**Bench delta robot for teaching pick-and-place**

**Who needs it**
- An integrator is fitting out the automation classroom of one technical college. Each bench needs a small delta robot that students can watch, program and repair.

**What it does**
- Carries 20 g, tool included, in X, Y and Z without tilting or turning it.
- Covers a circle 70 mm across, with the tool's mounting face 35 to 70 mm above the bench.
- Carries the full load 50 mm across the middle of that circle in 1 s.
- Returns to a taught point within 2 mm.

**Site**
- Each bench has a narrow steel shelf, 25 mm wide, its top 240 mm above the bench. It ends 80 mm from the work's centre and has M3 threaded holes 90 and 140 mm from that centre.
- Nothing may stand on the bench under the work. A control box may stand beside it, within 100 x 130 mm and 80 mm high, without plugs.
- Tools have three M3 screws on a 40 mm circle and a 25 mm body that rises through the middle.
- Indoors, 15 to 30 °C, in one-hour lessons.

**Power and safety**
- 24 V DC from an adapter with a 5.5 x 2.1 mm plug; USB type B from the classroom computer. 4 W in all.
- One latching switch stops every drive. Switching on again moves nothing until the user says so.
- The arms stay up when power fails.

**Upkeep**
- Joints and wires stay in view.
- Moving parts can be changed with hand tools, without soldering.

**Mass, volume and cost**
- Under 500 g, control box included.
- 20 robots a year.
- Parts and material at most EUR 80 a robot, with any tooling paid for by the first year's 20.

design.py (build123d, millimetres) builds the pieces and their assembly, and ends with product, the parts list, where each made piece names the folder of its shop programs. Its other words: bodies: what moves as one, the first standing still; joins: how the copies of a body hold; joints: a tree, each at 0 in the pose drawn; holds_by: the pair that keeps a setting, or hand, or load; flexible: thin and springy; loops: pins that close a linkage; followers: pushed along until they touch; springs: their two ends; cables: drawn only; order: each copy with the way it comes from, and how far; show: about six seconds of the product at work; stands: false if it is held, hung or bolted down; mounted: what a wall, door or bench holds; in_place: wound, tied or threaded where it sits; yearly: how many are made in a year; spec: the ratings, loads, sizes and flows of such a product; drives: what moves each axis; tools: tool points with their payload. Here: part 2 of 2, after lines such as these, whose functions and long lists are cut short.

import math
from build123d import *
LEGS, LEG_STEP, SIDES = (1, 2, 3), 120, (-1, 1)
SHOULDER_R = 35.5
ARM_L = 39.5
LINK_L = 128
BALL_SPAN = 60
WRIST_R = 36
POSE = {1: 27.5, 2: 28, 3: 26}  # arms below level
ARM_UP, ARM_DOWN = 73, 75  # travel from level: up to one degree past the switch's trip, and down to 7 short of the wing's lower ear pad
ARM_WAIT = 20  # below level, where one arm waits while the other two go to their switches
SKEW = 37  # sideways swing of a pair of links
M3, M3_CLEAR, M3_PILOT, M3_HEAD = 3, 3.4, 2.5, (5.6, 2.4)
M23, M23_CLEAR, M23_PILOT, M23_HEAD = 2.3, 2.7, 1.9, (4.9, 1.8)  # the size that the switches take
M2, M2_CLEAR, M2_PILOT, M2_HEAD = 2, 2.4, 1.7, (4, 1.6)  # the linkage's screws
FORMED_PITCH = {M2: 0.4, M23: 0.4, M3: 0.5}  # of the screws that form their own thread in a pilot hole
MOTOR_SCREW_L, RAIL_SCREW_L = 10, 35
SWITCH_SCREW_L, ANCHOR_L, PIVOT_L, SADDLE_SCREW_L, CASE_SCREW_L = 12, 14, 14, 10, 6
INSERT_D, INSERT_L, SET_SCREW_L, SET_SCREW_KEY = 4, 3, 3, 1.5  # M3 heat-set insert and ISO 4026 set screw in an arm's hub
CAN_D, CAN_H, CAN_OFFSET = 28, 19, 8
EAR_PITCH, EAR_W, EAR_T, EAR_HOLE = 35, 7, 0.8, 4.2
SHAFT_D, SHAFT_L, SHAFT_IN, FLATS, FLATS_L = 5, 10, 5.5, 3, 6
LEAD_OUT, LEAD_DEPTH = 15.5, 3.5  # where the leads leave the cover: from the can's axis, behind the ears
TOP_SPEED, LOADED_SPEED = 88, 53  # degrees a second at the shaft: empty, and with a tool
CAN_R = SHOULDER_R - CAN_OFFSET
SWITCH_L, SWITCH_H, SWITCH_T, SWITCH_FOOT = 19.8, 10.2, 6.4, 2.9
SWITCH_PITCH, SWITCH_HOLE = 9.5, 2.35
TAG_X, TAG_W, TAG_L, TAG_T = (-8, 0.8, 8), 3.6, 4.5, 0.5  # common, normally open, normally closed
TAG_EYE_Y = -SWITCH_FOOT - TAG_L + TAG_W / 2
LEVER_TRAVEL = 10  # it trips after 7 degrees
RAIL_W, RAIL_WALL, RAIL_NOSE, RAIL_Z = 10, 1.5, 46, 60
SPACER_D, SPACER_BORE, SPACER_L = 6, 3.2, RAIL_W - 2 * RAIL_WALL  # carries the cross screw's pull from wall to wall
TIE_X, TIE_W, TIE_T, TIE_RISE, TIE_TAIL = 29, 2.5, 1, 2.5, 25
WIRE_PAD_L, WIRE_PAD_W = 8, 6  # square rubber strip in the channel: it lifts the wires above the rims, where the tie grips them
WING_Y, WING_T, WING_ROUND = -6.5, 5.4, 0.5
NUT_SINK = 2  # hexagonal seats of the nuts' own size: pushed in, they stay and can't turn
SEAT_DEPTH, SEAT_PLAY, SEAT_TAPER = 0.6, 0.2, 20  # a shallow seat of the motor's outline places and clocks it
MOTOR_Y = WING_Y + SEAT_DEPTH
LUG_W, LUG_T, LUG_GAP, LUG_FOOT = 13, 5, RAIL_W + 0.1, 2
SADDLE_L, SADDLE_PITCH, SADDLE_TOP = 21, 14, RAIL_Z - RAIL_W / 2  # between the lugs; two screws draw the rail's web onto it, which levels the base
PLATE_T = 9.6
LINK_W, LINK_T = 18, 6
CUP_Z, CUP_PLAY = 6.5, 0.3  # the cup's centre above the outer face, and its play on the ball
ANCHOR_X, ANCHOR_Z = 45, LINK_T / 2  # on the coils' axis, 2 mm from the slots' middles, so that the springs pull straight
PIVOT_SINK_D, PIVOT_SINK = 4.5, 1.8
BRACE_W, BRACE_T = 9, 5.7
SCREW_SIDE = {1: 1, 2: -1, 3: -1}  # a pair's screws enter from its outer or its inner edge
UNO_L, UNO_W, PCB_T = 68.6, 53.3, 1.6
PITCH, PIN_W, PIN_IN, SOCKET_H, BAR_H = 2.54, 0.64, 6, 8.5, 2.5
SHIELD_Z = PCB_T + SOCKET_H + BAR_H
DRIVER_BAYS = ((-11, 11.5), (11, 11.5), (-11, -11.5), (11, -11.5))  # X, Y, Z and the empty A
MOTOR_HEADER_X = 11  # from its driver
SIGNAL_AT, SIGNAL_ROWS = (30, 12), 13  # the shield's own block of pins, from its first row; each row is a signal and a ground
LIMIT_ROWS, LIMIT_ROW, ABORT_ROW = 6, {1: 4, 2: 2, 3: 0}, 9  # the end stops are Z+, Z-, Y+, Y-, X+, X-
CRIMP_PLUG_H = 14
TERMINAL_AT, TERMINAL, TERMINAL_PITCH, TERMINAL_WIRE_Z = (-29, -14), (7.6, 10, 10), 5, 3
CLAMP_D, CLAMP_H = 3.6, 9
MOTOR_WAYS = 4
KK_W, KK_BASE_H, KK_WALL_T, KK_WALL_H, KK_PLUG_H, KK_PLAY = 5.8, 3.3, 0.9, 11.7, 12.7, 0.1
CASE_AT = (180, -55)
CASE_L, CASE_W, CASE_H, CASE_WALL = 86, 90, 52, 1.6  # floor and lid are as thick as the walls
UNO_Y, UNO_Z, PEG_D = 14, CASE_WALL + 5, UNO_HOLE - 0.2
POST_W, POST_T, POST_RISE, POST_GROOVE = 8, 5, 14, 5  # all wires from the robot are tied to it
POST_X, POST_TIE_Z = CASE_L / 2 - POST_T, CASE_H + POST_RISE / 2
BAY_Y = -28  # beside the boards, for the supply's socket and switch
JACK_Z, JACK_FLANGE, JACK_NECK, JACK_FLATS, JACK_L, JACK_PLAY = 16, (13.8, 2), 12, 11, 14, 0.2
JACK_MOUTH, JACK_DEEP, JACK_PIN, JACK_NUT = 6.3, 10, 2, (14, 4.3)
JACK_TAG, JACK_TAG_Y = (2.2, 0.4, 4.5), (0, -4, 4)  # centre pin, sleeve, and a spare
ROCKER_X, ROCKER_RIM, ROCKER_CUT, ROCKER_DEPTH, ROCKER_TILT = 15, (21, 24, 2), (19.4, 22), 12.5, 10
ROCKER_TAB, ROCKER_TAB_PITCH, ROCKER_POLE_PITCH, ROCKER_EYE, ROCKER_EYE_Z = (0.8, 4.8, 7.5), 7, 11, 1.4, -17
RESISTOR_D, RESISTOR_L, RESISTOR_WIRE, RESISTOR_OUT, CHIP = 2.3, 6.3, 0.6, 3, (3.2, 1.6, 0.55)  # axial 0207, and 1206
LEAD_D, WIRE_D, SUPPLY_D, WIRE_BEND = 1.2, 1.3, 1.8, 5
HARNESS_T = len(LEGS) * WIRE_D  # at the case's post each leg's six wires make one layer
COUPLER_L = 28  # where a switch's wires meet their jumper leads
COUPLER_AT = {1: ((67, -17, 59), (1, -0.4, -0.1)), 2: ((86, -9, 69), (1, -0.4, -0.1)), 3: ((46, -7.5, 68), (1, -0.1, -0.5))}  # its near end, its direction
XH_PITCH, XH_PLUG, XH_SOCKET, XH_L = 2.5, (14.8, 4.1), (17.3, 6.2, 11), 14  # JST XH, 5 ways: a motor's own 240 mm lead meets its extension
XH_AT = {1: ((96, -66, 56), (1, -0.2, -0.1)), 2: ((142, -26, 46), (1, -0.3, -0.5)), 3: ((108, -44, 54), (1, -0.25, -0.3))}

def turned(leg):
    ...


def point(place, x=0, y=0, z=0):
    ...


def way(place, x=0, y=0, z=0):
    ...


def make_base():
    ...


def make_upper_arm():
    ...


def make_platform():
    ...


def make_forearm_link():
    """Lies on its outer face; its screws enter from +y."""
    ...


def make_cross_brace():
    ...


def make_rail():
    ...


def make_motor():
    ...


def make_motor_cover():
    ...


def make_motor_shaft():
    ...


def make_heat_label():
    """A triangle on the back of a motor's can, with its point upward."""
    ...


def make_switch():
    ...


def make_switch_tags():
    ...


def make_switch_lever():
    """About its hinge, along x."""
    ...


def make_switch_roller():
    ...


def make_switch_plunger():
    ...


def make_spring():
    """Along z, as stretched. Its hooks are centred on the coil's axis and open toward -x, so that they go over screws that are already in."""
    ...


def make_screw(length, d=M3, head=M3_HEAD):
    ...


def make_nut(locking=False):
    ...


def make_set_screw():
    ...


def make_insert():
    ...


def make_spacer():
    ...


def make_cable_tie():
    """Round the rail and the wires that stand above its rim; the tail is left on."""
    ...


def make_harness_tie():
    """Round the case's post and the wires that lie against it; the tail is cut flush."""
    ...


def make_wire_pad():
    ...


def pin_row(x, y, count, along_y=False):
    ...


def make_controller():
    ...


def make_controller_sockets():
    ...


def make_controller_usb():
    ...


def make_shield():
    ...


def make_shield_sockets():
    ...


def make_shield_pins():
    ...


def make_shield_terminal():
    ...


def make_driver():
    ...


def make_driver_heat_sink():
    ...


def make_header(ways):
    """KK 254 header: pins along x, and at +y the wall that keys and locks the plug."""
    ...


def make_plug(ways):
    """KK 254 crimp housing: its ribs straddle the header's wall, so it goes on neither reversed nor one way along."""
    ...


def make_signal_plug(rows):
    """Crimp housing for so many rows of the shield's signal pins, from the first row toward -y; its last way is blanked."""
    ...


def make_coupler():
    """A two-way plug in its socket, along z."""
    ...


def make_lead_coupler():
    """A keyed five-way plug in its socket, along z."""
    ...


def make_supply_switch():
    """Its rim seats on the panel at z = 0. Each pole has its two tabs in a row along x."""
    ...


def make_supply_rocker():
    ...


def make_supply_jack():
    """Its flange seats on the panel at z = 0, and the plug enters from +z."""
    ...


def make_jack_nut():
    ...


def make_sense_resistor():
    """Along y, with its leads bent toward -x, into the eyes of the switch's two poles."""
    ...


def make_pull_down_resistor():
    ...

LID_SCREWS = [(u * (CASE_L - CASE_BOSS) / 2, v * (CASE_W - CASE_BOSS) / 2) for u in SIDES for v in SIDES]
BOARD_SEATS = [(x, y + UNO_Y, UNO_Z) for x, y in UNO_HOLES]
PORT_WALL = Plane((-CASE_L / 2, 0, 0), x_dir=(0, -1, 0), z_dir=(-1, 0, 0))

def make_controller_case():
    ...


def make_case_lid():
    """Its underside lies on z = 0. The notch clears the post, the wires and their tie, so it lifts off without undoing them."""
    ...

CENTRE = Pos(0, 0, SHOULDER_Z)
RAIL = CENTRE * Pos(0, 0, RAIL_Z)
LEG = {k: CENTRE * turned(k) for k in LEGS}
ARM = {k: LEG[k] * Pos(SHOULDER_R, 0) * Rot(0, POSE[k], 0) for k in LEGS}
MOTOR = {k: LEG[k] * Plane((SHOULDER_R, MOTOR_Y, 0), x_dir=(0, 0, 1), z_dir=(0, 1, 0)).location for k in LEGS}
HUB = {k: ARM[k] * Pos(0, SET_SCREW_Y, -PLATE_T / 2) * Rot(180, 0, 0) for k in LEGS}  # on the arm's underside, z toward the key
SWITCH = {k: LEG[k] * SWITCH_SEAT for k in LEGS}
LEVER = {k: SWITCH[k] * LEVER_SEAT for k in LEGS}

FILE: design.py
PAIRS = [(k, s) for k in LEGS for s in SIDES]


def platform_centre():
    """Where three spheres of the links' length meet."""
    a, b, c = (point(ARM[k], ARM_L) - way(LEG[k], WRIST_R) for k in LEGS)
    u, v = b - a, c - a
    normal = u.cross(v)
    middle = a + (normal.cross(u) * v.dot(v) + v.cross(normal) * u.dot(u)) / (2 * normal.dot(normal))
    return middle - normal.normalized() * math.sqrt(LINK_L**2 - (middle - a).length ** 2)


PLATFORM = Pos(platform_centre())
ELBOW = {(k, s): point(ARM[k], ARM_L, s * BALL_SPAN / 2) for k, s in PAIRS}
WRIST = {(k, s): point(PLATFORM * turned(k), WRIST_R, s * BALL_SPAN / 2) for k, s in PAIRS}


def link_place(leg, side):
    down = (WRIST[leg, side] - ELBOW[leg, side]).normalized()
    edge = down.cross(way(LEG[leg], y=1)).normalized()
    inward = edge.cross(down) * -side
    return Plane((ELBOW[leg, side] + WRIST[leg, side]) / 2 - inward * CUP_Z, x_dir=(edge * SCREW_SIDE[leg]).cross(inward), z_dir=inward).location


LINK = {pair: link_place(*pair) for pair in PAIRS}
PIVOT = {pair: point(LINK[pair], z=CUP_Z) for pair in PAIRS}
ACROSS = {k: way(LINK[k, -1], y=1) for k in LEGS}  # along a pair's screws, toward their heads
BRACE = {k: Plane((PIVOT[k, -1] + PIVOT[k, 1]) / 2, x_dir=PIVOT[k, 1] - PIVOT[k, -1], z_dir=ACROSS[k]).location for k in LEGS}
ANCHOR = {(k, end, s): point(LINK[k, s], z=ANCHOR_Z) + (WRIST[k, s] - ELBOW[k, s]) * end * ANCHOR_X / LINK_L for k, end in PAIRS for s in SIDES}


def spring_place(leg, end):
    a, b = (ANCHOR[leg, end, s] for s in SIDES)
    return Plane((a + b) / 2, x_dir=(b - a).cross(ACROSS[leg]) * end * SCREW_SIDE[leg], z_dir=b - a).location


def screw_place(leg, at, depth=0):
    return Plane(at + ACROSS[leg] * (LINK_W / 2 - depth), z_dir=ACROSS[leg]).location


CASE = Pos(*CASE_AT) * Rot(0, 0, -90)
LID = CASE * Pos(0, 0, CASE_H)
UNO = CASE * Pos(0, UNO_Y, UNO_Z)
SHIELD = UNO * Pos(0, 0, SHIELD_Z)
DRIVER = {k: SHIELD * Pos(*DRIVER_BAYS[k - 1], PCB_T + SOCKET_H) for k in LEGS}
MOTOR_HEADER = {k: SHIELD * Pos(*DRIVER_BAYS[k - 1]) * Pos(MOTOR_HEADER_X, 0, PCB_T) * Rot(0, 0, 90) for k in LEGS}
MOTOR_PLUG = {k: MOTOR_HEADER[k] * Pos(0, 0, KK_BASE_H) for k in LEGS}
SWITCH_PLUG = SHIELD * Pos(*SIGNAL_AT, PCB_T + BAR_H)
ABORT_PLUG = SWITCH_PLUG * Pos(0, -ABORT_ROW * PITCH)
COUPLER = {k: Plane(point(CENTRE, *at), x_dir=Vector(to).cross(Vector(0, 1, 0)), z_dir=to).location for k, (at, to) in COUPLER_AT.items()}
LEAD_COUPLER = {k: Plane(point(CENTRE, *at), x_dir=Vector(to).cross(Vector(0, 1, 0)), z_dir=to).location for k, (at, to) in XH_AT.items()}
SUPPLY_SWITCH = LID * Pos(ROCKER_X, BAY_Y, CASE_WALL)
ROCKER = SUPPLY_SWITCH * Pos(0, 0, ROCKER_RIM[2] / 2) * Rot(0, ROCKER_TILT, 0)  # on
SUPPLY_JACK = CASE * PORT_WALL.location * Pos(-BAY_Y, JACK_Z)
HARNESS_TIE = CASE * Pos((POST_X - HARNESS_T + CASE_L / 2 - TIE_T) / 2, UNO_Y, POST_TIE_Z) * Rot(0, 90, 0)
CASE_SCREWS = [*[CASE * Pos(at) * Pos(0, 0, PCB_T) for at in BOARD_SEATS[1:]], *[LID * Pos(x, y, CASE_WALL) for x, y in LID_SCREWS]]
RAIL_FLOOR = CENTRE * Pos(0, 0, SADDLE_TOP + RAIL_WALL)

ORANGE = "#f07d0a plastic"
STEPPER = "28BYJ-48 small geared stepper 5 V, 1:64, can 28 mm, shaft 5 mm"
MICROSWITCH = "KW12 roller-lever limit switch, 20 x 10, lever 18 mm, light action 0.16 N, 3 A, solder tags"
ARDUINO = "Arduino Uno R3 controller board, 5 V from USB"
CNC_SHIELD = "CNC shield V3 board for the Uno, 12 to 35 V"
A4988 = "A4988 stepper driver module with heat sink, 8 to 35 V, 1 A, set to 0.1 A"
ROCKER_SWITCH = "snap-in rocker switch 21 x 24 with a plain red rocker, two poles, on-off, 6 A"
DC_SOCKET = "panel DC power socket 5.5 x 2.1 with its M12 x 1 nut, 24 V 1 A"
TIE = "cable tie 2.5 x 100, nylon, 80 N"

# Wire routes, from the middle of the shoulder axes. A station is a point of a bundle's middle and the way its wires lie side by side.
X, Y, Z = Vector(1, 0, 0), Vector(0, 1, 0), Vector(0, 0, 1)
YELLOW, BLUE, AMBER, PINK, RED = LEAD_COLOURS = ("#d8c020", "#3070c0", "#e0601c", "#e87890", "#b01420")  # as they lie on the column
XH_WAYS = (BLUE, PINK, YELLOW, AMBER, RED)  # a stock 28BYJ-48 plug: coils on ways 1-3 and 2-4, the common on 5
KK_WAYS = (BLUE, YELLOW, PINK, AMBER)  # the shield's motor pins: one bridge on 1-2, the other on 3-4
LAYER_Z = [SADDLE_TOP + RAIL_WALL + WIRE_PAD_W + (n + 0.5) * LEAD_D for n in range(len(LEGS))]  # the motors' leads under the tie
TOP_LAYER_Z = LAYER_Z[-1] + (LEAD_D + WIRE_D) / 2  # the switches' wires
POST_LAYER = {2: 0, 3: 1, 1: 2}  # from the face of the case's post
LEAD_CLIMB = {  # from the top of the motor's bay, over the rail's wall and through the tie
    1: [((7, -22, 45), X), ((6.5, -20, 58), X), ((9.5, -13, 66), X - Y / 2), ((16, -4.5, 67.5), X / 2 - Y), ((TIE_X, 0, LAYER_Z[2]), -Y)],
    2: [((13, 19.5, 45), Y - X / 2), ((7, 19, 58), Y), ((7, 13, 67), Y + X), ((15, 2, 68), Y + X / 2), ((TIE_X, 0, LAYER_Z[0]), Y)],
    3: [((-23.2, -2, 41), -X - Y), ((-21, -9, 56), -X - Y), ((-11, -10, 67), -Y), ((1, -8, 70), -Y), ((13, -2, 68), -Y), ((TIE_X, 0, LAYER_Z[1]), -Y)],
}
LEAD_RUN = {  # from the tie to the coupler
    1: [((43, 0, 67), -Y), ((52.5, -4, 73), -Y - X / 2), ((56, -17, 73), -X), ((54, -34, 66), -X - Z / 2), ((57, -52, 60), -X - Z), ((70, -62, 57), -X - 2 * Z)],
    2: [((43, 0, 64), Y), ((56, 0, 65), Y), ((65, -3, 68), Y), ((75, -9, 66), Y + Z), ((95, -15, 61), Z)],
    3: [((44, 1, 69.5), -Y), ((55, 0, 76), -Y), ((63, -14, 72), -Y - X), ((73, -32, 67), -X - Z)],
}
LEAD_DROP = {  # the extensions, down to the case and clear of the linkage
    1: [((160, -78, 30), X + Z), ((190, -85, -40), X)],
    2: [((185, -52, 5), X + Z), ((196, -92, -55), X)],
    3: [((160, -62, 25), X + Z), ((186, -88, -50), X)],
}
WIRE_COLOURS = {1: ("#707070", "#1c8050"), 2: ("#404040", "#d8c820"), 3: ("#e0502c", "#b81420")}  # common, normally open
WIRE_CLIMB = {
    1: [((16, 21, 47), X), ((14, 17, 60), X), ((17, 6, 67), X + Y), ((TIE_X, 2.7, TOP_LAYER_Z), Y)],
    2: [((-20.5, 11, 47), Y), ((-16, 11.5, 55.5), Y), ((-9, 11, 62.5), Y), ((0, 8.5, 68.5), Y), ((13, 4, 70), Y), ((TIE_X, 0, TOP_LAYER_Z), Y)],
    3: [((-1.5, -23.5, 49), X), ((0, -21, 59), X), ((3.5, -15, 66.5), X - Y / 2), ((10, -8, 71), -Y), ((19, -4, 69.5), -Y), ((TIE_X, -2.7, TOP_LAYER_Z), -Y)],
}
WIRE_RUN = {  # from the tie to the coupler
    1: [((36, 1, 69), Y), ((42, -3, 73.5), Y), ((47, -11, 72), Y + Z), ((53, -14, 64), Z)],
    2: [((38, 1, 70), Y), ((49, 4, 78), Y), ((62, 3, 77), Y + Z), ((75, -4, 72), Z)],
    3: [((37, -4, 68.5), Z - Y)],
}
JUMPER_DROP = {
    1: [((150, -42, 22), Z + X), ((196, -84, -45), X)],
    2: [((165, -38, 56), Z + X), ((206, -88, -35), X)],
    3: [((85, -20, 48), Z + X), ((140, -58, 30), Z + X), ((194, -92, -50), X)],
}


def bundle(starts, stations, ends, colours, d):
    """Wires side by side through the stations; each starts and ends with its own points and directions."""
    cables = []
    for n, colour in enumerate(colours):
        aside = (n - (len(colours) - 1) / 2) * (d + 0.05)
        middle = [point(CENTRE, *at) + across.normalized() * aside for at, across in stations]
        spots = [starts[n][-1][0], *middle, ends[n][0][0]]
        headings = [((b - a).normalized() + (c - b).normalized()).normalized() for a, b, c in zip(spots, spots[1:], spots[2:])]
        headings = [X if at[0] == TIE_X else to for (at, across), to in zip(stations, headings)]  # the tie holds them along the rail
        cables.append({"d": d, "finish": f"{colour} plastic", "through": [["frame", at, to] for at, to in (*starts[n], *zip(middle, headings), *ends[n])]})
    return cables


def into_case(leg, slot, plug):
    """One wire down the post and through its tie, across under the lid, and down into the mouth of a plug."""
    layer = POST_LAYER[leg]
    post = CASE * Pos(POST_X - (layer + 0.5) * WIRE_D, UNO_Y + (slot - 2.5) * WIRE_D)
    inside = point(post, z=CASE_H - (2 - layer) * WIRE_D)
    run = Vector(plug.X - inside.X, plug.Y - inside.Y)
    on = run.normalized()
    across = [(inside + (on - Z) * WIRE_BEND, on), (plug + (Z - on) * WIRE_BEND, on)] if run.length > 3 * WIRE_BEND else []
    return [(point(post, z=CASE_H + 2 * POST_RISE), -Z), (point(post, z=POST_TIE_Z), -Z), (inside, -Z), *across, (plug, -Z), (plug - Z, -Z)]


def motor_leads(k):
    """The motor's own lead, each colour to its way of the stock plug; then the extension, in which ways 2 and 3 cross."""
    at, coupler, starts, crimps, tails = LEG[k], LEAD_COUPLER[k], [], [], []
    station = lambda xh_way, y, z: (point(coupler, (xh_way - 2) * XH_PITCH, y, z), way(coupler, z=1))
    for n, colour in enumerate(LEAD_COLOURS):
        aside, xh_way = (n - 2) * (LEAD_D + 0.05), XH_WAYS.index(colour)
        starts.append([(point(at, CAN_R - LEAD_OUT, MOTOR_Y - LEAD_DEPTH, aside), way(at, x=-1)), (point(at, 7.6, -14.5, aside + 1.5), way(at, -0.1, -1, 0.5)),
                       (point(at, 7 + aside, -20.5, 11), way(at, 0, -0.3, 1)), (point(at, 7 + aside, -21.2, 24), Z)])
        crimps.append([station(xh_way, aside, -9), station(xh_way, 0, 0), station(xh_way, 0, XH_L / 2 - 2)])
    for pin, colour in enumerate(KK_WAYS):
        xh_way = XH_WAYS.index(colour)
        tails.append([station(xh_way, 0, XH_L / 2 + 2), station(xh_way, 0, XH_L), station((xh_way + pin) / 2, (xh_way - pin) * LEAD_D, XH_L + 8)])
    plugs = [into_case(k, pin, point(MOTOR_PLUG[k], x, y, KK_PLUG_H)) for pin, (x, y) in enumerate(pin_row(0, 0, MOTOR_WAYS))]
    return bundle(starts, LEAD_CLIMB[k] + LEAD_RUN[k], crimps, LEAD_COLOURS, LEAD_D) + bundle(tails, LEAD_DROP[k], plugs, KK_WAYS, LEAD_D)


def switch_wires(k):
    """From the switch's tags through the coupler to its row of the plug."""
    at, coupler, along = SWITCH[k], COUPLER[k], way(COUPLER[k], z=1)
    tags = [[(point(at, x, TAG_EYE_Y, (SWITCH_T + TAG_W) / 2), way(at, z=1)), (point(at, x + 3, TAG_EYE_Y - 0.5, SWITCH_T + 4 - x / 4), way(at, 1, -0.25, 0.7))] for x in TAG_X[:2]]
    crimps = lambda *depths: [[(point(coupler, x, y, z), along) for z in depths] for x, y in pin_row(0, 0, 2)]
    climb = bundle(tags, WIRE_CLIMB[k] + WIRE_RUN[k], crimps(0, COUPLER_L / 2 - 2), WIRE_COLOURS[k], WIRE_D)
    plug = [into_case(k, MOTOR_WAYS + n, point(SWITCH_PLUG, x, y, CRIMP_PLUG_H)) for n, (x, y) in enumerate(pin_row(0, -LIMIT_ROW[k] * PITCH, 2))]
    return climb + bundle(crimps(COUPLER_L / 2 + 2, COUPLER_L), JUMPER_DROP[k], plug, WIRE_COLOURS[k], WIRE_D)


def supply_wires():
    """Inside the case, with loops that let the lid lift: socket to switch, switch to terminal, the return, and the second pole to Abort."""
    inside = lambda *stations: [(point(CASE, *at), way(CASE, *to)) for at, to in stations]
    jack_tag = lambda n: (point(SUPPLY_JACK, 0, JACK_TAG_Y[n], -JACK_L - JACK_TAG[2]), way(SUPPLY_JACK, z=-1))
    switch_tab = lambda x, pole: point(SUPPLY_SWITCH, x, pole * ROCKER_POLE_PITCH / 2, -ROCKER_DEPTH - ROCKER_TAB[2])

    def into_terminal(side):
        clamp = SHIELD * Pos(*TERMINAL_AT, PCB_T + TERMINAL_WIRE_Z) * Pos(0, side * TERMINAL_PITCH / 2)
        return [(point(clamp, -10, -9, 17 + 2 * side), way(CASE, y=1)), (point(clamp, -10, 0, 7), -Z), *[(point(clamp, -x / 2), way(CASE, x=1)) for x in (TERMINAL[0], CLAMP_D)]]

    abort = point(ABORT_PLUG, -PITCH / 2, 0, CRIMP_PLUG_H)
    routes = [
        ("red", SUPPLY_D, [jack_tag(0), *inside(((0, -22, 9), X), ((24, -21, 7), X), ((33, -30, 9), -Y), ((24, -38, 13), Z / 2 - X)), (switch_tab(0, -1), Z)]),
        ("red", SUPPLY_D, [(switch_tab(ROCKER_TAB_PITCH, -1), -Z), *inside(((12, -28, 21), -X), ((-8, -36, 22), -X), ((-28, -34, 40), Z / 2 - X)), *into_terminal(1)]),
        ("black", SUPPLY_D, [jack_tag(1), *inside(((-13, -24, 22), Z), ((-26, -22, 35), -X)), *into_terminal(-1)]),
        ("white", WIRE_D, [(switch_tab(0, 1), -Z), *inside(((24, -18, 16), X), ((33, -18, 28), Z), ((31, -8, 46), Y)), (abort, -Z), (abort - Z, -Z)]),
    ]
    return [{"d": d, "finish": f"{colour} plastic", "through": [["frame", at, to] for at, to in route]} for colour, d, route in routes]


def forming_screw(d, length):
    thread = {"male": True, "d": d, "pitch": -FORMED_PITCH[d], "from": [0, 0, 0], "to": [0, 0, -length]}
    return {"bought": f"thread-forming pan head screw M{d} x {length}, cross recess", "material": "zinc steel", "finish": "zinc steel", "threads": [thread]}


CARRY_Z, PICK_Z, SPOTS = -136, -148, ((-25, -15), (25, 15))
EASING = 1.6  # a move's top speed over its mean


def reach(x, y, z):
    """The shoulder angles that bring the platform's centre to this point."""
    angles = {}
    for k in LEGS:
        wrist = point(turned(k).inverse(), x, y, z) + Vector(WRIST_R - SHOULDER_R, 0, 0)
        fold = math.acos((wrist.length**2 + ARM_L**2 - LINK_L**2) / (2 * ARM_L * math.hypot(wrist.X, wrist.Z)))
        angles[k] = math.degrees(math.atan2(-wrist.Z, wrist.X) - fold)
    return angles


def moves(speed, *stops):
    """From stop to stop, with the fastest shoulder reaching this speed."""
    return [{"move": {f"shoulder {k}": round(to[k] - POSE[k], 1) for k in LEGS}, "seconds": math.ceil(10 * EASING * max(abs(to[k] - start[k]) for k in LEGS) / speed) / 10}
            for start, to in zip(stops, stops[1:])]


# Homing starts with all arms level and takes two at a time, with the tool on: they rise to their switches while the third sinks to ARM_WAIT.
# The two share the load and their elbows stay open: the platform swings 80 mm out, the links skew by 33 degrees, and the arms stay 0.6 mm off their springs.
# Raised all together, the arms would meet their springs at 55 degrees, before the switches, so the controller allows no other way above the working space.
# An arm that trips its switch more than 5 degrees from its count stops the robot; homing again after each job thus shows lost steps.
# Nothing is run blind against a stop, and no homing move takes the platform lower than it hangs with level arms, 58 mm above the bench.
# The counts outlast a stop or a loss of 24 V, as the logic runs on and the gears hold the arms. If the logic fails too, the controller
# refuses all but single slow jogs until the user has set each arm level, within 3 degrees by a spirit level on its flat top.
LEVEL = dict.fromkeys(LEGS, 0)
HOMING = [LEVEL, *[pose for waiting in (3, 1) for pose in ({**dict.fromkeys(LEGS, -ARM_UP), waiting: ARM_WAIT}, LEVEL)]]
PICK_AND_PLACE = [reach(x, y, z) for x, y in SPOTS for z in (CARRY_Z, PICK_Z, CARRY_Z)]


def nth(leg, side):
    """The number of a copy of which each leg has two."""
    return 2 * leg - (side < 0)


def anchor_name(leg, end, side):
    return f"Anchor screw-{nth(nth(leg, end), side)}"


def link_name(leg, side):
    return f"link {nth(leg, side)}"


def leg_steps(k):
    """One pair of links. Their anchor screws go in on the bench, and the springs are hooked over them while slack.
    A gripper on each link then spreads the pair and seats it on its four balls, sanded and smeared with silicone grease;
    for the first pair the platform lies on a block. The springs hold the pair while the brace slides in through a slot and is pinned."""
    a, b, tangent = nth(k, -1), nth(k, 1), way(LINK[k, -1], z=1)
    with_anchors = lambda s: [{"put": [f"Forearm link-{nth(k, s)}"]}, {"put": [anchor_name(k, e, s) for e in SIDES], "from": ACROSS[k], "travel": 18}]
    hook_on = lambda e: {"put": [f"Spring-{nth(k, e)}"], "path": [way(spring_place(k, e), z=-2.6), way(spring_place(k, e), x=2.9), way(spring_place(k, e), z=15)]}
    return [
        {"group": f"first link {k}", "steps": [*with_anchors(-1), *[hook_on(e) for e in SIDES]]},
        {"group": f"second link {k}", "steps": with_anchors(1)},
        {"put": [f"@first link {k}"], "from": -tangent, "travel": 20},
        *([{"put": ["Platform-1"], "from": tangent, "travel": 12}] if k == 2 else []),
        {"put": [f"@second link {k}"], "from": tangent, "travel": 20},
        {"put": [f"Cross brace-{k}"], "from": way(BRACE[k], x=1), "travel": 80},
        {"put": [f"Pivot screw-{a}", f"Pivot screw-{b}"], "path": [ACROSS[k] * 18, tangent * 60]},
    ]


def shoulder_steps(k):
    """The motor comes to this step with the track between its centre taps cut, under its cover, for the bipolar drivers.
    It takes its arm on the bench, where a key reaches the set screw (0.05 N m), and is then held in its seat and screwed to the nuts."""
    along, under, both = way(LEG[k], y=1), way(HUB[k], z=1), lambda name: [f"{name}-{nth(k, s)}" for s in SIDES]
    return [
        {"put": [f"{name}-{k}" for name in ("Limit switch", "Switch tags", "Switch lever", "Switch roller", "Switch plunger")], "from": along, "travel": 25},
        {"put": both("Switch screw"), "from": along, "travel": 15},
        {"put": both("Motor nut"), "from": along, "travel": 10},
        {"group": f"drive {k}", "steps": [
            {"put": [f"Upper arm-{k}"]},
            {"put": [f"Hub insert-{k}"], "from": under, "travel": 10},
            {"put": [f"{name}-{k}" for name in ("Motor", "Motor cover", "Motor shaft")], "from": -along, "travel": 15},
                {"put": [f"Hub screw-{k}"], "from": under, "travel": 10},
            {"put": [f"Heat label-{k}"], "from": -along, "travel": 10}]},
        {"put": [f"@drive {k}"], "path": [along * -3, way(LEG[k], x=50)]},
        {"put": both("Motor screw"), "from": -along, "travel": 25},
    ]


if __name__ == "__main__":
    arm, link, brace, spring, nut = make_upper_arm(), make_forearm_link(), make_cross_brace(), make_spring(), make_nut()
    motor, cover, shaft, heat_label = make_motor(), make_motor_cover(), make_motor_shaft(), make_heat_label()
    switch, tags, lever, roller, plunger = make_switch(), make_switch_tags(), make_switch_lever(), make_switch_roller(), make_switch_plunger()
    motor_screw, switch_screw = make_screw(MOTOR_SCREW_L), make_screw(SWITCH_SCREW_L, M23, M23_HEAD)
    anchor_screw, pivot_screw = make_screw(ANCHOR_L, M2, M2_HEAD), make_screw(PIVOT_L, M2, M2_HEAD)
    insert, set_screw, driver, sink = make_insert(), make_set_screw(), make_driver(), make_driver_heat_sink()
    motor_header, motor_plug = make_header(MOTOR_WAYS), make_plug(MOTOR_WAYS)
    saddle_screw, case_screw = make_screw(SADDLE_SCREW_L), make_screw(CASE_SCREW_L, M23, M23_HEAD)
    coupler, lead_coupler = make_coupler(), make_lead_coupler()
    ears = [MOTOR[k] * Pos(s * EAR_PITCH / 2, -CAN_OFFSET) for k, s in PAIRS]
    assembly = Compound(children=[
        CENTRE * make_base(),  # Base-1
        RAIL * make_rail(),  # Rail-1
        *[at * arm for at in ARM.values()],  # Upper arm
        *[at * link for at in LINK.values()],  # Forearm link
        *[at * brace for at in BRACE.values()],  # Cross brace
        PLATFORM * make_platform(),  # Platform-1
        *[at * motor for at in MOTOR.values()],  # Motor
        *[at * cover for at in MOTOR.values()],  # Motor cover
        *[MOTOR[k] * Rot(0, 0, POSE[k]) * shaft for k in LEGS],  # Motor shaft
        *[at * heat_label for at in MOTOR.values()],  # Heat label
        *[at * switch for at in SWITCH.values()],  # Limit switch
        *[at * tags for at in SWITCH.values()],  # Switch tags
        *[at * lever for at in LEVER.values()],  # Switch lever
        *[at * roller for at in LEVER.values()],  # Switch roller
        *[at * plunger for at in LEVER.values()],  # Switch plunger
        *[spring_place(k, e) * spring for k, e in PAIRS],  # Spring
        *[at * insert for at in HUB.values()],  # Hub insert
        *[at * Pos(0, 0, SET_SCREW_L - (PLATE_T - FLATS) / 2) * set_screw for at in HUB.values()],  # Hub screw
        *[at * Pos(0, 0, -EAR_T) * Rot(180, 0, 0) * motor_screw for at in ears],  # Motor screw
        *[at * Pos(0, 0, WING_T - SEAT_DEPTH - NUT_SINK) * nut for at in ears],  # Motor nut
        *[SWITCH[k] * Pos(s * SWITCH_PITCH / 2, 0, SWITCH_T) * switch_screw for k, s in PAIRS],  # Switch screw
        *[screw_place(k, at) * anchor_screw for (k, e, s), at in ANCHOR.items()],  # Anchor screw
        *[screw_place(k, at, PIVOT_SINK) * pivot_screw for (k, s), at in PIVOT.items()],  # Pivot screw
        RAIL * Rot(90, 0, 0) * Pos(0, 0, LUG_GAP / 2 + LUG_T) * make_screw(RAIL_SCREW_L),  # Rail screw-1
        RAIL * Rot(-90, 0, 0) * Pos(0, 0, LUG_GAP / 2 + LUG_T) * make_nut(locking=True),  # Rail nut-1
        RAIL * Rot(90, 0, 0) * Pos(0, 0, -SPACER_L / 2) * make_spacer(),  # Rail spacer-1
        *[RAIL_FLOOR * Pos(s * SADDLE_PITCH / 2, 0) * saddle_screw for s in SIDES],  # Saddle screw
        RAIL_FLOOR * Pos(TIE_X, 0) * make_wire_pad(),  # Wire pad-1
        RAIL * Pos(TIE_X, 0, TIE_RISE / 2) * make_cable_tie(),  # Cable tie-1
        *[at * coupler for at in COUPLER.values()],  # Jumper coupler

        *[at * lead_coupler for at in LEAD_COUPLER.values()],  # Lead coupler
        CASE * make_controller_case(),  # Controller case-1
        LID * make_case_lid(),  # Case lid-1
        *[at * case_screw for at in CASE_SCREWS],  # Case screw
        HARNESS_TIE * make_harness_tie(),  # Harness tie-1
        UNO * make_controller(),  # Controller-1
        UNO * make_controller_sockets(),  # Controller sockets-1
        UNO * make_controller_usb(),  # Controller USB port-1
        SHIELD * make_shield(),  # Shield-1
        SHIELD * make_shield_sockets(),  # Shield sockets-1
        SHIELD * make_shield_pins(),  # Shield pins-1
        SHIELD * make_shield_terminal(),  # Shield terminal-1
        *[at * motor_header for at in MOTOR_HEADER.values()],  # Motor header
        *[at * driver for at in DRIVER.values()],  # Stepper driver
        *[at * sink for at in DRIVER.values()],  # Driver heat sink
        *[at * motor_plug for at in MOTOR_PLUG.values()],  # Motor plug
        SWITCH_PLUG * make_signal_plug(LIMIT_ROWS),  # Switch plug-1
        ABORT_PLUG * make_signal_plug(1),  # Abort plug-1
        ABORT_PLUG * Pos(0, 0, -BAR_H - PCB_T) * make_pull_down_resistor(),  # Pull-down resistor-1
        SUPPLY_SWITCH * Pos(ROCKER_TAB_PITCH + RESISTOR_OUT, 0, ROCKER_EYE_Z - (ROCKER_EYE - RESISTOR_WIRE) / 2) * make_sense_resistor(),  # Sense resistor-1
        SUPPLY_SWITCH * make_supply_switch(),  # Supply switch-1
        ROCKER * make_supply_rocker(),  # Supply rocker-1
        SUPPLY_JACK * make_supply_jack(),  # Supply jack-1
        SUPPLY_JACK * Pos(0, 0, -CASE_WALL) * make_jack_nut(),  # Jack nut-1
    ])

product = {
    "name": "3D-printed stepper delta robot",
    "yearly": 20,
    "pieces": {
        # The motors run at up to 65 C, too warm for PLA. What they lift is ABS, the lightest of the common filaments.
        "Base": {"folder": "base", "material": "PETG", "finish": ORANGE},
        "Upper arm": {"folder": "upper_arm", "material": "ABS", "finish": ORANGE},
        "Forearm link": {"folder": "forearm_link", "material": "ABS", "finish": ORANGE},
        "Cross brace": {"folder": "cross_brace", "material": "ABS", "finish": ORANGE},
        "Platform": {"folder": "platform", "material": "ABS", "finish": ORANGE},
        "Rail": {"folder": "rail", "material": "aluminium 6063-T6", "finish": "aluminium"},
        "Controller case": {"folder": "controller_case", "material": "PETG", "finish": ORANGE},
        "Case lid": {"folder": "case_lid", "material": "PETG", "finish": ORANGE},
        "Motor": {"bought": STEPPER, "material": "zinc steel", "finish": "zinc steel", "grams": 31},
        "Motor cover": {"bought": STEPPER, "material": "abs", "finish": "#1e8fd0 plastic", "grams": 1},
        "Motor shaft": {"bought": STEPPER, "material": "brass", "finish": "brass", "grams": 2},
        "Heat label": {"bought": "hot-surface warning label, triangle with 20 mm sides, self-adhesive polyester", "material": "polyester", "finish": "#f0c010 plastic", "grams": 0.05},
        "Limit switch": {"bought": MICROSWITCH, "material": "pbt", "finish": "black plastic", "grams": 1.3},
        "Switch tags": {"bought": MICROSWITCH, "material": "brass", "finish": "tin", "grams": 0.17},
        "Switch lever": {"bought": MICROSWITCH, "material": "stainless steel 301", "finish": "stainless steel", "grams": 0.3},
        "Switch roller": {"bought": MICROSWITCH, "material": "acetal", "finish": "#c01820 plastic", "grams": 0.07},
        "Switch plunger": {"bought": MICROSWITCH, "material": "acetal", "finish": "#c01820 plastic", "grams": 0.02},
        "Spring": {"bought": "extension spring 0.4 x 6.3, open centre hooks, free length 35, 45 turns, 0.027 N/mm", "material": "spring steel", "finish": "stainless steel", "grams": 0.9, "flexible": True},
        "Hub insert": {"bought": f"INSERT M3x{INSERT_L}"},
        "Hub screw": {"bought": f"ISO4026 M3x{SET_SCREW_L}"},
        "Motor screw": {"bought": f"ISO7045 M3x{MOTOR_SCREW_L}"},
        "Motor nut": {"bought": "ISO4032 M3"},
        "Switch screw": forming_screw(M23, SWITCH_SCREW_L),
        "Anchor screw": forming_screw(M2, ANCHOR_L),
        "Pivot screw": forming_screw(M2, PIVOT_L),
        "Saddle screw": forming_screw(M3, SADDLE_SCREW_L),
        "Case screw": forming_screw(M23, CASE_SCREW_L),
        "Rail screw": {"bought": f"ISO7045 M3x{RAIL_SCREW_L}"},
        "Rail nut": {"bought": "ISO10511 M3"},
        "Rail spacer": {"bought": "aluminium round spacer M3 x 7, plain, outside 6", "material": "aluminium", "finish": "aluminium", "grams": 0.38},
        "Cable tie": {"bought": TIE, "material": "pa66", "finish": "#1480d0 plastic", "grams": 0.3, "flexible": True},
        "Harness tie": {"bought": TIE, "material": "pa66", "finish": "#1480d0 plastic", "grams": 0.15, "flexible": True},
        "Wire pad": {"bought": "self-adhesive EPDM square strip 6 x 6, 70 Shore A, 8 long", "material": "rubber EPDM", "finish": "grey rubber", "grams": 0.35},
        "Jumper coupler": {"bought": "crimp plug and socket 1 x 2, 2.54 mm pitch, 3 A", "material": "pbt", "finish": "black plastic", "grams": 0.5},
        "Lead coupler": {"bought": "JST XH plug and socket 1 x 5, keyed, 2.5 mm pitch, 3 A", "material": "pa66", "finish": "white plastic", "grams": 1},
        "Controller": {"bought": ARDUINO, "material": "FR4", "finish": "#106880 plastic", "grams": 13},
        "Controller sockets": {"bought": ARDUINO, "material": "pbt", "finish": "black plastic", "grams": 8},
        "Controller USB port": {"bought": ARDUINO, "material": "steel", "finish": "tin", "grams": 4},
        "Shield": {"bought": CNC_SHIELD, "material": "FR4", "finish": "#b01820 plastic", "grams": 13},
        "Shield sockets": {"bought": CNC_SHIELD, "material": "pbt", "finish": "black plastic", "grams": 9},
        "Shield pins": {"bought": CNC_SHIELD, "material": "brass", "finish": "tin", "grams": 1.5},
        "Shield terminal": {"bought": CNC_SHIELD, "material": "pa66", "finish": "blue plastic", "grams": 1.7},
        "Stepper driver": {"bought": A4988, "material": "FR4", "finish": "#187040 plastic", "grams": 1.5},
        "Driver heat sink": {"bought": A4988, "material": "aluminium", "finish": "aluminium", "grams": 0.8},
        "Motor header": {"bought": "KK 254 pin header 1 x 4, keyed, with friction lock, 4 A", "material": "pa66", "finish": "white plastic", "grams": 0.5},
        "Motor plug": {"bought": "KK 254 crimp plug 1 x 4, keyed, with locking ramp, 4 A", "material": "pa66", "finish": "white plastic", "grams": 0.7},
        "Switch plug": {"bought": "crimp plug 2 x 6, 2.54 mm pitch, with one keying peg, 3 A", "material": "pbt", "finish": "black plastic", "grams": 1.2},
        "Abort plug": {"bought": "crimp plug 1 x 2, 2.54 mm pitch, with one keying peg, 3 A", "material": "pbt", "finish": "black plastic", "grams": 0.2},
        "Sense resistor": {"bought": "axial resistor 0207, 22 kilohm, 0.25 W", "material": "ceramic, tinned copper leads", "finish": "#4080c0 plastic", "grams": 0.15},
        "Pull-down resistor": {"bought": "chip resistor 1206, 4.7 kilohm, 0.25 W", "material": "ceramic, tinned ends", "finish": "black plastic", "grams": 0.01},
        "Supply switch": {"bought": ROCKER_SWITCH, "material": "pa66", "finish": "black plastic", "grams": 4.9},
        "Supply rocker": {"bought": ROCKER_SWITCH, "material": "pa66", "finish": "red plastic", "grams": 1.6},
        "Supply jack": {"bought": DC_SOCKET, "material": "pa6, glass-filled", "finish": "black plastic", "grams": 2.4,
                        "threads": [{"male": True, "d": JACK_NECK, "pitch": 1, "from": [0, 0, -JACK_L], "to": [0, 0, 0]}]},
        "Jack nut": {"bought": DC_SOCKET, "material": "brass, nickel-plated", "finish": "nickel", "grams": 2.1,
                     "threads": [{"male": False, "d": JACK_NECK, "pitch": 1, "from": [0, 0, -JACK_NUT[1]], "to": [0, 0, 0]}]},
    },
    "bodies": {
        "frame": ["Base-1", "Rail-1"],
        **{f"arm {k}": [f"Upper arm-{k}", f"Motor shaft-{k}", f"Hub insert-{k}", f"Hub screw-{k}"] for k in LEGS},
        **{link_name(k, s): [f"Forearm link-{nth(k, s)}", f"Pivot screw-{nth(k, s)}", *[anchor_name(k, e, s) for e in SIDES]] for k, s in PAIRS},
        **{f"brace {k}": [f"Cross brace-{k}", *[f"Spring-{nth(k, end)}" for end in SIDES]] for k in LEGS},
        **{f"lever {k}": [f"Switch lever-{k}", f"Switch roller-{k}", f"Switch plunger-{k}"] for k in LEGS},  # roller and plunger move with the lever
        "platform": ["Platform-1"],
        "rocker": ["Supply rocker-1"],
    },
    "joins": [
        *[[f"Hub insert-{k}", f"Upper arm-{k}", "press"] for k in LEGS],  # pressed in hot; its set screw clamps the shaft's flats, which carry the torque
        ["Cable tie-1", "Rail-1", "tie"],
        ["Wire pad-1", "Rail-1", "glue"],
        *[[f"Heat label-{k}", f"Motor-{k}", "glue"] for k in LEGS],
        ["Harness tie-1", "Controller case-1", "tie"],
        ["Supply switch-1", "Case lid-1", "snap"],
        ["Sense resistor-1", "Supply switch-1", "solder"],
        *[[part, "Controller-1", "solder"] for part in ("Controller sockets-1", "Controller USB port-1")],
        *[[part, "Shield-1", "solder"] for part in ("Shield sockets-1", "Shield pins-1", "Shield terminal-1", "Pull-down resistor-1")],
        *[[f"Motor header-{k}", "Shield-1", "solder"] for k in LEGS],
        *[[f"Motor plug-{k}", f"Motor header-{k}", "snap"] for k in LEGS],
        *[["Shield pins-1", socket, "press"] for socket in ("Controller sockets-1", "Switch plug-1", "Abort plug-1")],
        *[[f"Stepper driver-{k}", "Shield sockets-1", "press"] for k in LEGS],
    ],
    "joints": [
        # Each shoulder has its whole range, but not every mix of the three is allowed. Outside the two homing moves, the controller keeps the platform
        # in a space 80 across and 100 to 150 below the shoulders, where the links skew by 18 degrees at most and the arms stay over 3 mm off their springs
        *[{"name": f"shoulder {k}", "type": "hinge", "on": "frame", "moves": f"arm {k}", "at": ARM[k].position, "axis": way(LEG[k], y=1), "range": [-ARM_UP - POSE[k], ARM_DOWN - POSE[k]]} for k in LEGS],
        *[{"name": f"elbow {nth(k, s)}", "type": "ball", "on": f"arm {k}", "moves": link_name(k, s), "at": ELBOW[k, s], "axis": way(LEG[k], y=1), "range": [-SKEW, SKEW]} for k, s in PAIRS],
        {"name": "wrist 1", "type": "ball", "on": link_name(1, -1), "moves": "platform", "at": WRIST[1, -1], "axis": way(LEG[1], y=1), "range": [-SKEW, SKEW]},
        *[{"name": f"brace pivot {k}", "type": "hinge", "on": link_name(k, -1), "moves": f"brace {k}", "at": PIVOT[k, -1], "axis": ACROSS[k], "range": [-SKEW, SKEW]} for k in LEGS],
        *[{"name": f"switch {k}", "type": "hinge", "on": "frame", "moves": f"lever {k}", "at": LEVER[k].position, "axis": way(LEVER[k], z=-1), "range": [0, LEVER_TRAVEL]} for k in LEGS],
        {"name": "supply", "type": "hinge", "on": "frame", "moves": "rocker", "at": ROCKER.position, "axis": way(ROCKER, y=1), "range": [-2 * ROCKER_TILT, 0], "holds_by": ["Supply rocker-1", "Supply switch-1"]},
    ],
    "loops": [
        *[{"type": "ball", "between": ["platform", link_name(k, s)], "at": WRIST[k, s], "axis": way(LINK[k, s], x=1)} for k, s in PAIRS[1:]],
        # A brace's second pivot is one screw, given by two points on its axis
        *[{"between": [f"brace {k}", link_name(k, 1)], "at": PIVOT[k, 1] + ACROSS[k] * s * BRACE_T / 3, "axis": ACROSS[k]} for k, s in PAIRS],
    ],
    "followers": [{"joint": f"switch {k}", "between": [f"Switch roller-{k}", f"Upper arm-{k}"], "toward": -1} for k in LEGS],
    "springs": [{"copy": f"Spring-{nth(k, e)}", "from": [link_name(k, -1), ANCHOR[k, e, -1]], "to": [link_name(k, 1), ANCHOR[k, e, 1]]} for k, e in PAIRS],
    # Rated: the motor's listed pull-in torque, at 0.1 A in half of each coil. Peak: the drivers' 0.1 A through the whole coil gives 1.41 times that at the same 1 W of heat.
    # At top speed that current takes 16 V of the 24 (116 ohm warm, and an estimated 0.12 H at 500 steps a second).
    # Needed with 20 g on the platform and 0.003 N m for the greased cups: 0.017 in the middle; in homing 0.022 on the way up and 0.021 at the switches.
    # Up to 30 mm from the centre line it is 0.031 at LOADED_SPEED, with the ramps. Beyond that, the controller slows to the 120 steps a second
    # at which the pull-in torque is listed, and the rim takes 0.034. Mixes of angles that it doesn't allow can need more than the peak.
    "drives": [{"joint": f"shoulder {k}", "by": [f"Motor-{k}", f"Motor shaft-{k}"], "rated": 0.034, "peak": 0.048, "speed": TOP_SPEED, "brake": False} for k in LEGS],
    "tools": [{"on": "Platform-1", "at": point(PLATFORM, z=-PLATE_T / 2), "payload_kg": 0.02}],
    # Rails: 24 V, 0.5 A from a short-circuit-proof plug-in adapter at the supply jack, through the supply switch's first pole to the shield's terminal (20 AWG); 5 V, 0.1 A from USB for the logic.
    # The supply switch latches and cuts all three drives. There are no brakes, encoders or fans.
    # Stop input: the switched 24 V runs through the sense resistor, the switch's second pole and the white wire to the shield's Abort pin, where the
    # pull-down resistor, under the board, leaves 4.2 V. Switching off, a rail under 14 V or a broken wire takes Abort low: the controller stops counting,
    # disables the drivers and stays in alarm. Switching on again moves nothing until the user resets it and homes the arms.
    # Motors 1, 2, 3: A4988 drivers X, Y, Z, bipolar, set to 0.1 A (0.07 A in each phase at full steps), each by its own lead, a four-wire extension (28 AWG, 1 A) and a keyed plug.
    # The extension takes the lead's ways 1, 3, 2, 4 to the plug's pins 1 to 4, so that blue-yellow and pink-orange each lie on one bridge.
    # The red common ends in the lead's coupler, and the link between the two centre taps is cut at the motor's terminals
    # Limit switches 1, 2, 3: the pulled-up inputs X+, Y+, Z+, each by two wires from its common and normally open tags, either way round, all in one keyed plug.
    "cables": [*[c for k in LEGS for c in motor_leads(k) + switch_wires(k)], *supply_wires()],
    "order": [
        {"put": ["Base-1"]},
        *[step for k in LEGS for step in shoulder_steps(k)],
        *[step for k in (2, 3, 1) for step in leg_steps(k)],
        {"put": ["Rail-1"], "from": [0, 0, 1], "travel": 20},
        {"put": ["Saddle screw-1", "Saddle screw-2"], "from": [0, 0, 1], "travel": 25},
        {"put": ["Rail spacer-1"], "from": [0, 0, 1], "travel": 20},
        {"put": ["Rail screw-1"], "from": [0, -1, 0], "travel": 40},
        {"put": ["Rail nut-1"], "from": [0, 1, 0], "travel": 20},
        {"put": ["Wire pad-1"], "from": Z, "travel": 20},
        {"put": ["Cable tie-1"], "in_place": "tied"},
        {"put": [f"Jumper coupler-{k}" for k in LEGS], "from": -Y, "travel": 40},
        {"put": [f"Lead coupler-{k}" for k in LEGS], "from": -Y, "travel": 40},
        {"put": ["Controller case-1"], "from": Z, "travel": 20},
        {"put": ["Supply jack-1"], "from": way(SUPPLY_JACK, z=1), "travel": 25},
        {"put": ["Jack nut-1"], "path": [way(SUPPLY_JACK, z=-25), Z * CASE_H]},
        {"put": ["Controller-1", "Controller sockets-1", "Controller USB port-1"], "from": Z, "travel": 65},
        {"put": [f"Case screw-{n}" for n in (1, 2, 3)], "from": Z, "travel": 65},
        {"group": "shield", "steps": [
            {"put": ["Shield-1", "Shield sockets-1", "Shield pins-1", "Shield terminal-1"]},
            {"put": ["Pull-down resistor-1"], "from": -Z, "travel": 20},
            {"put": [f"Motor header-{k}" for k in LEGS], "from": Z, "travel": 20}]},
        {"put": ["@shield"], "from": Z, "travel": 60},
        *[{"put": [f"Stepper driver-{k}", f"Driver heat sink-{k}"], "from": Z, "travel": 45} for k in LEGS],
        {"put": [*[f"Motor plug-{k}" for k in LEGS], "Switch plug-1", "Abort plug-1"], "from": Z, "travel": 45},
        {"put": ["Harness tie-1"], "in_place": "tied"},
        {"group": "lid", "steps": [
            {"put": ["Case lid-1"]},
            {"put": ["Supply switch-1", "Supply rocker-1"], "from": Z, "travel": 25},
            {"put": ["Sense resistor-1"], "from": way(CASE, x=1), "travel": 20}]},
        {"put": ["@lid"], "from": Z, "travel": 40},
        {"put": [f"Case screw-{n}" for n in (4, 5, 6, 7)], "from": Z, "travel": 15},
    ],
    "show": [*moves(TOP_SPEED, POSE, *HOMING, *PICK_AND_PLACE[:2]), *moves(LOADED_SPEED, *PICK_AND_PLACE[1:5]), *moves(TOP_SPEED, *PICK_AND_PLACE[4:], POSE)],
    "stands": False,
    "mounted": ["Rail-1", "Controller case-1"],  # the rail is screwed to a shelf, and the case by its two ears to the bench
    "spec": {"grams": 440, "volts": 24, "watts": 4},  # mass estimated: robot 290; rail, boards, plugs and supply parts 90; the controller's case 60
}
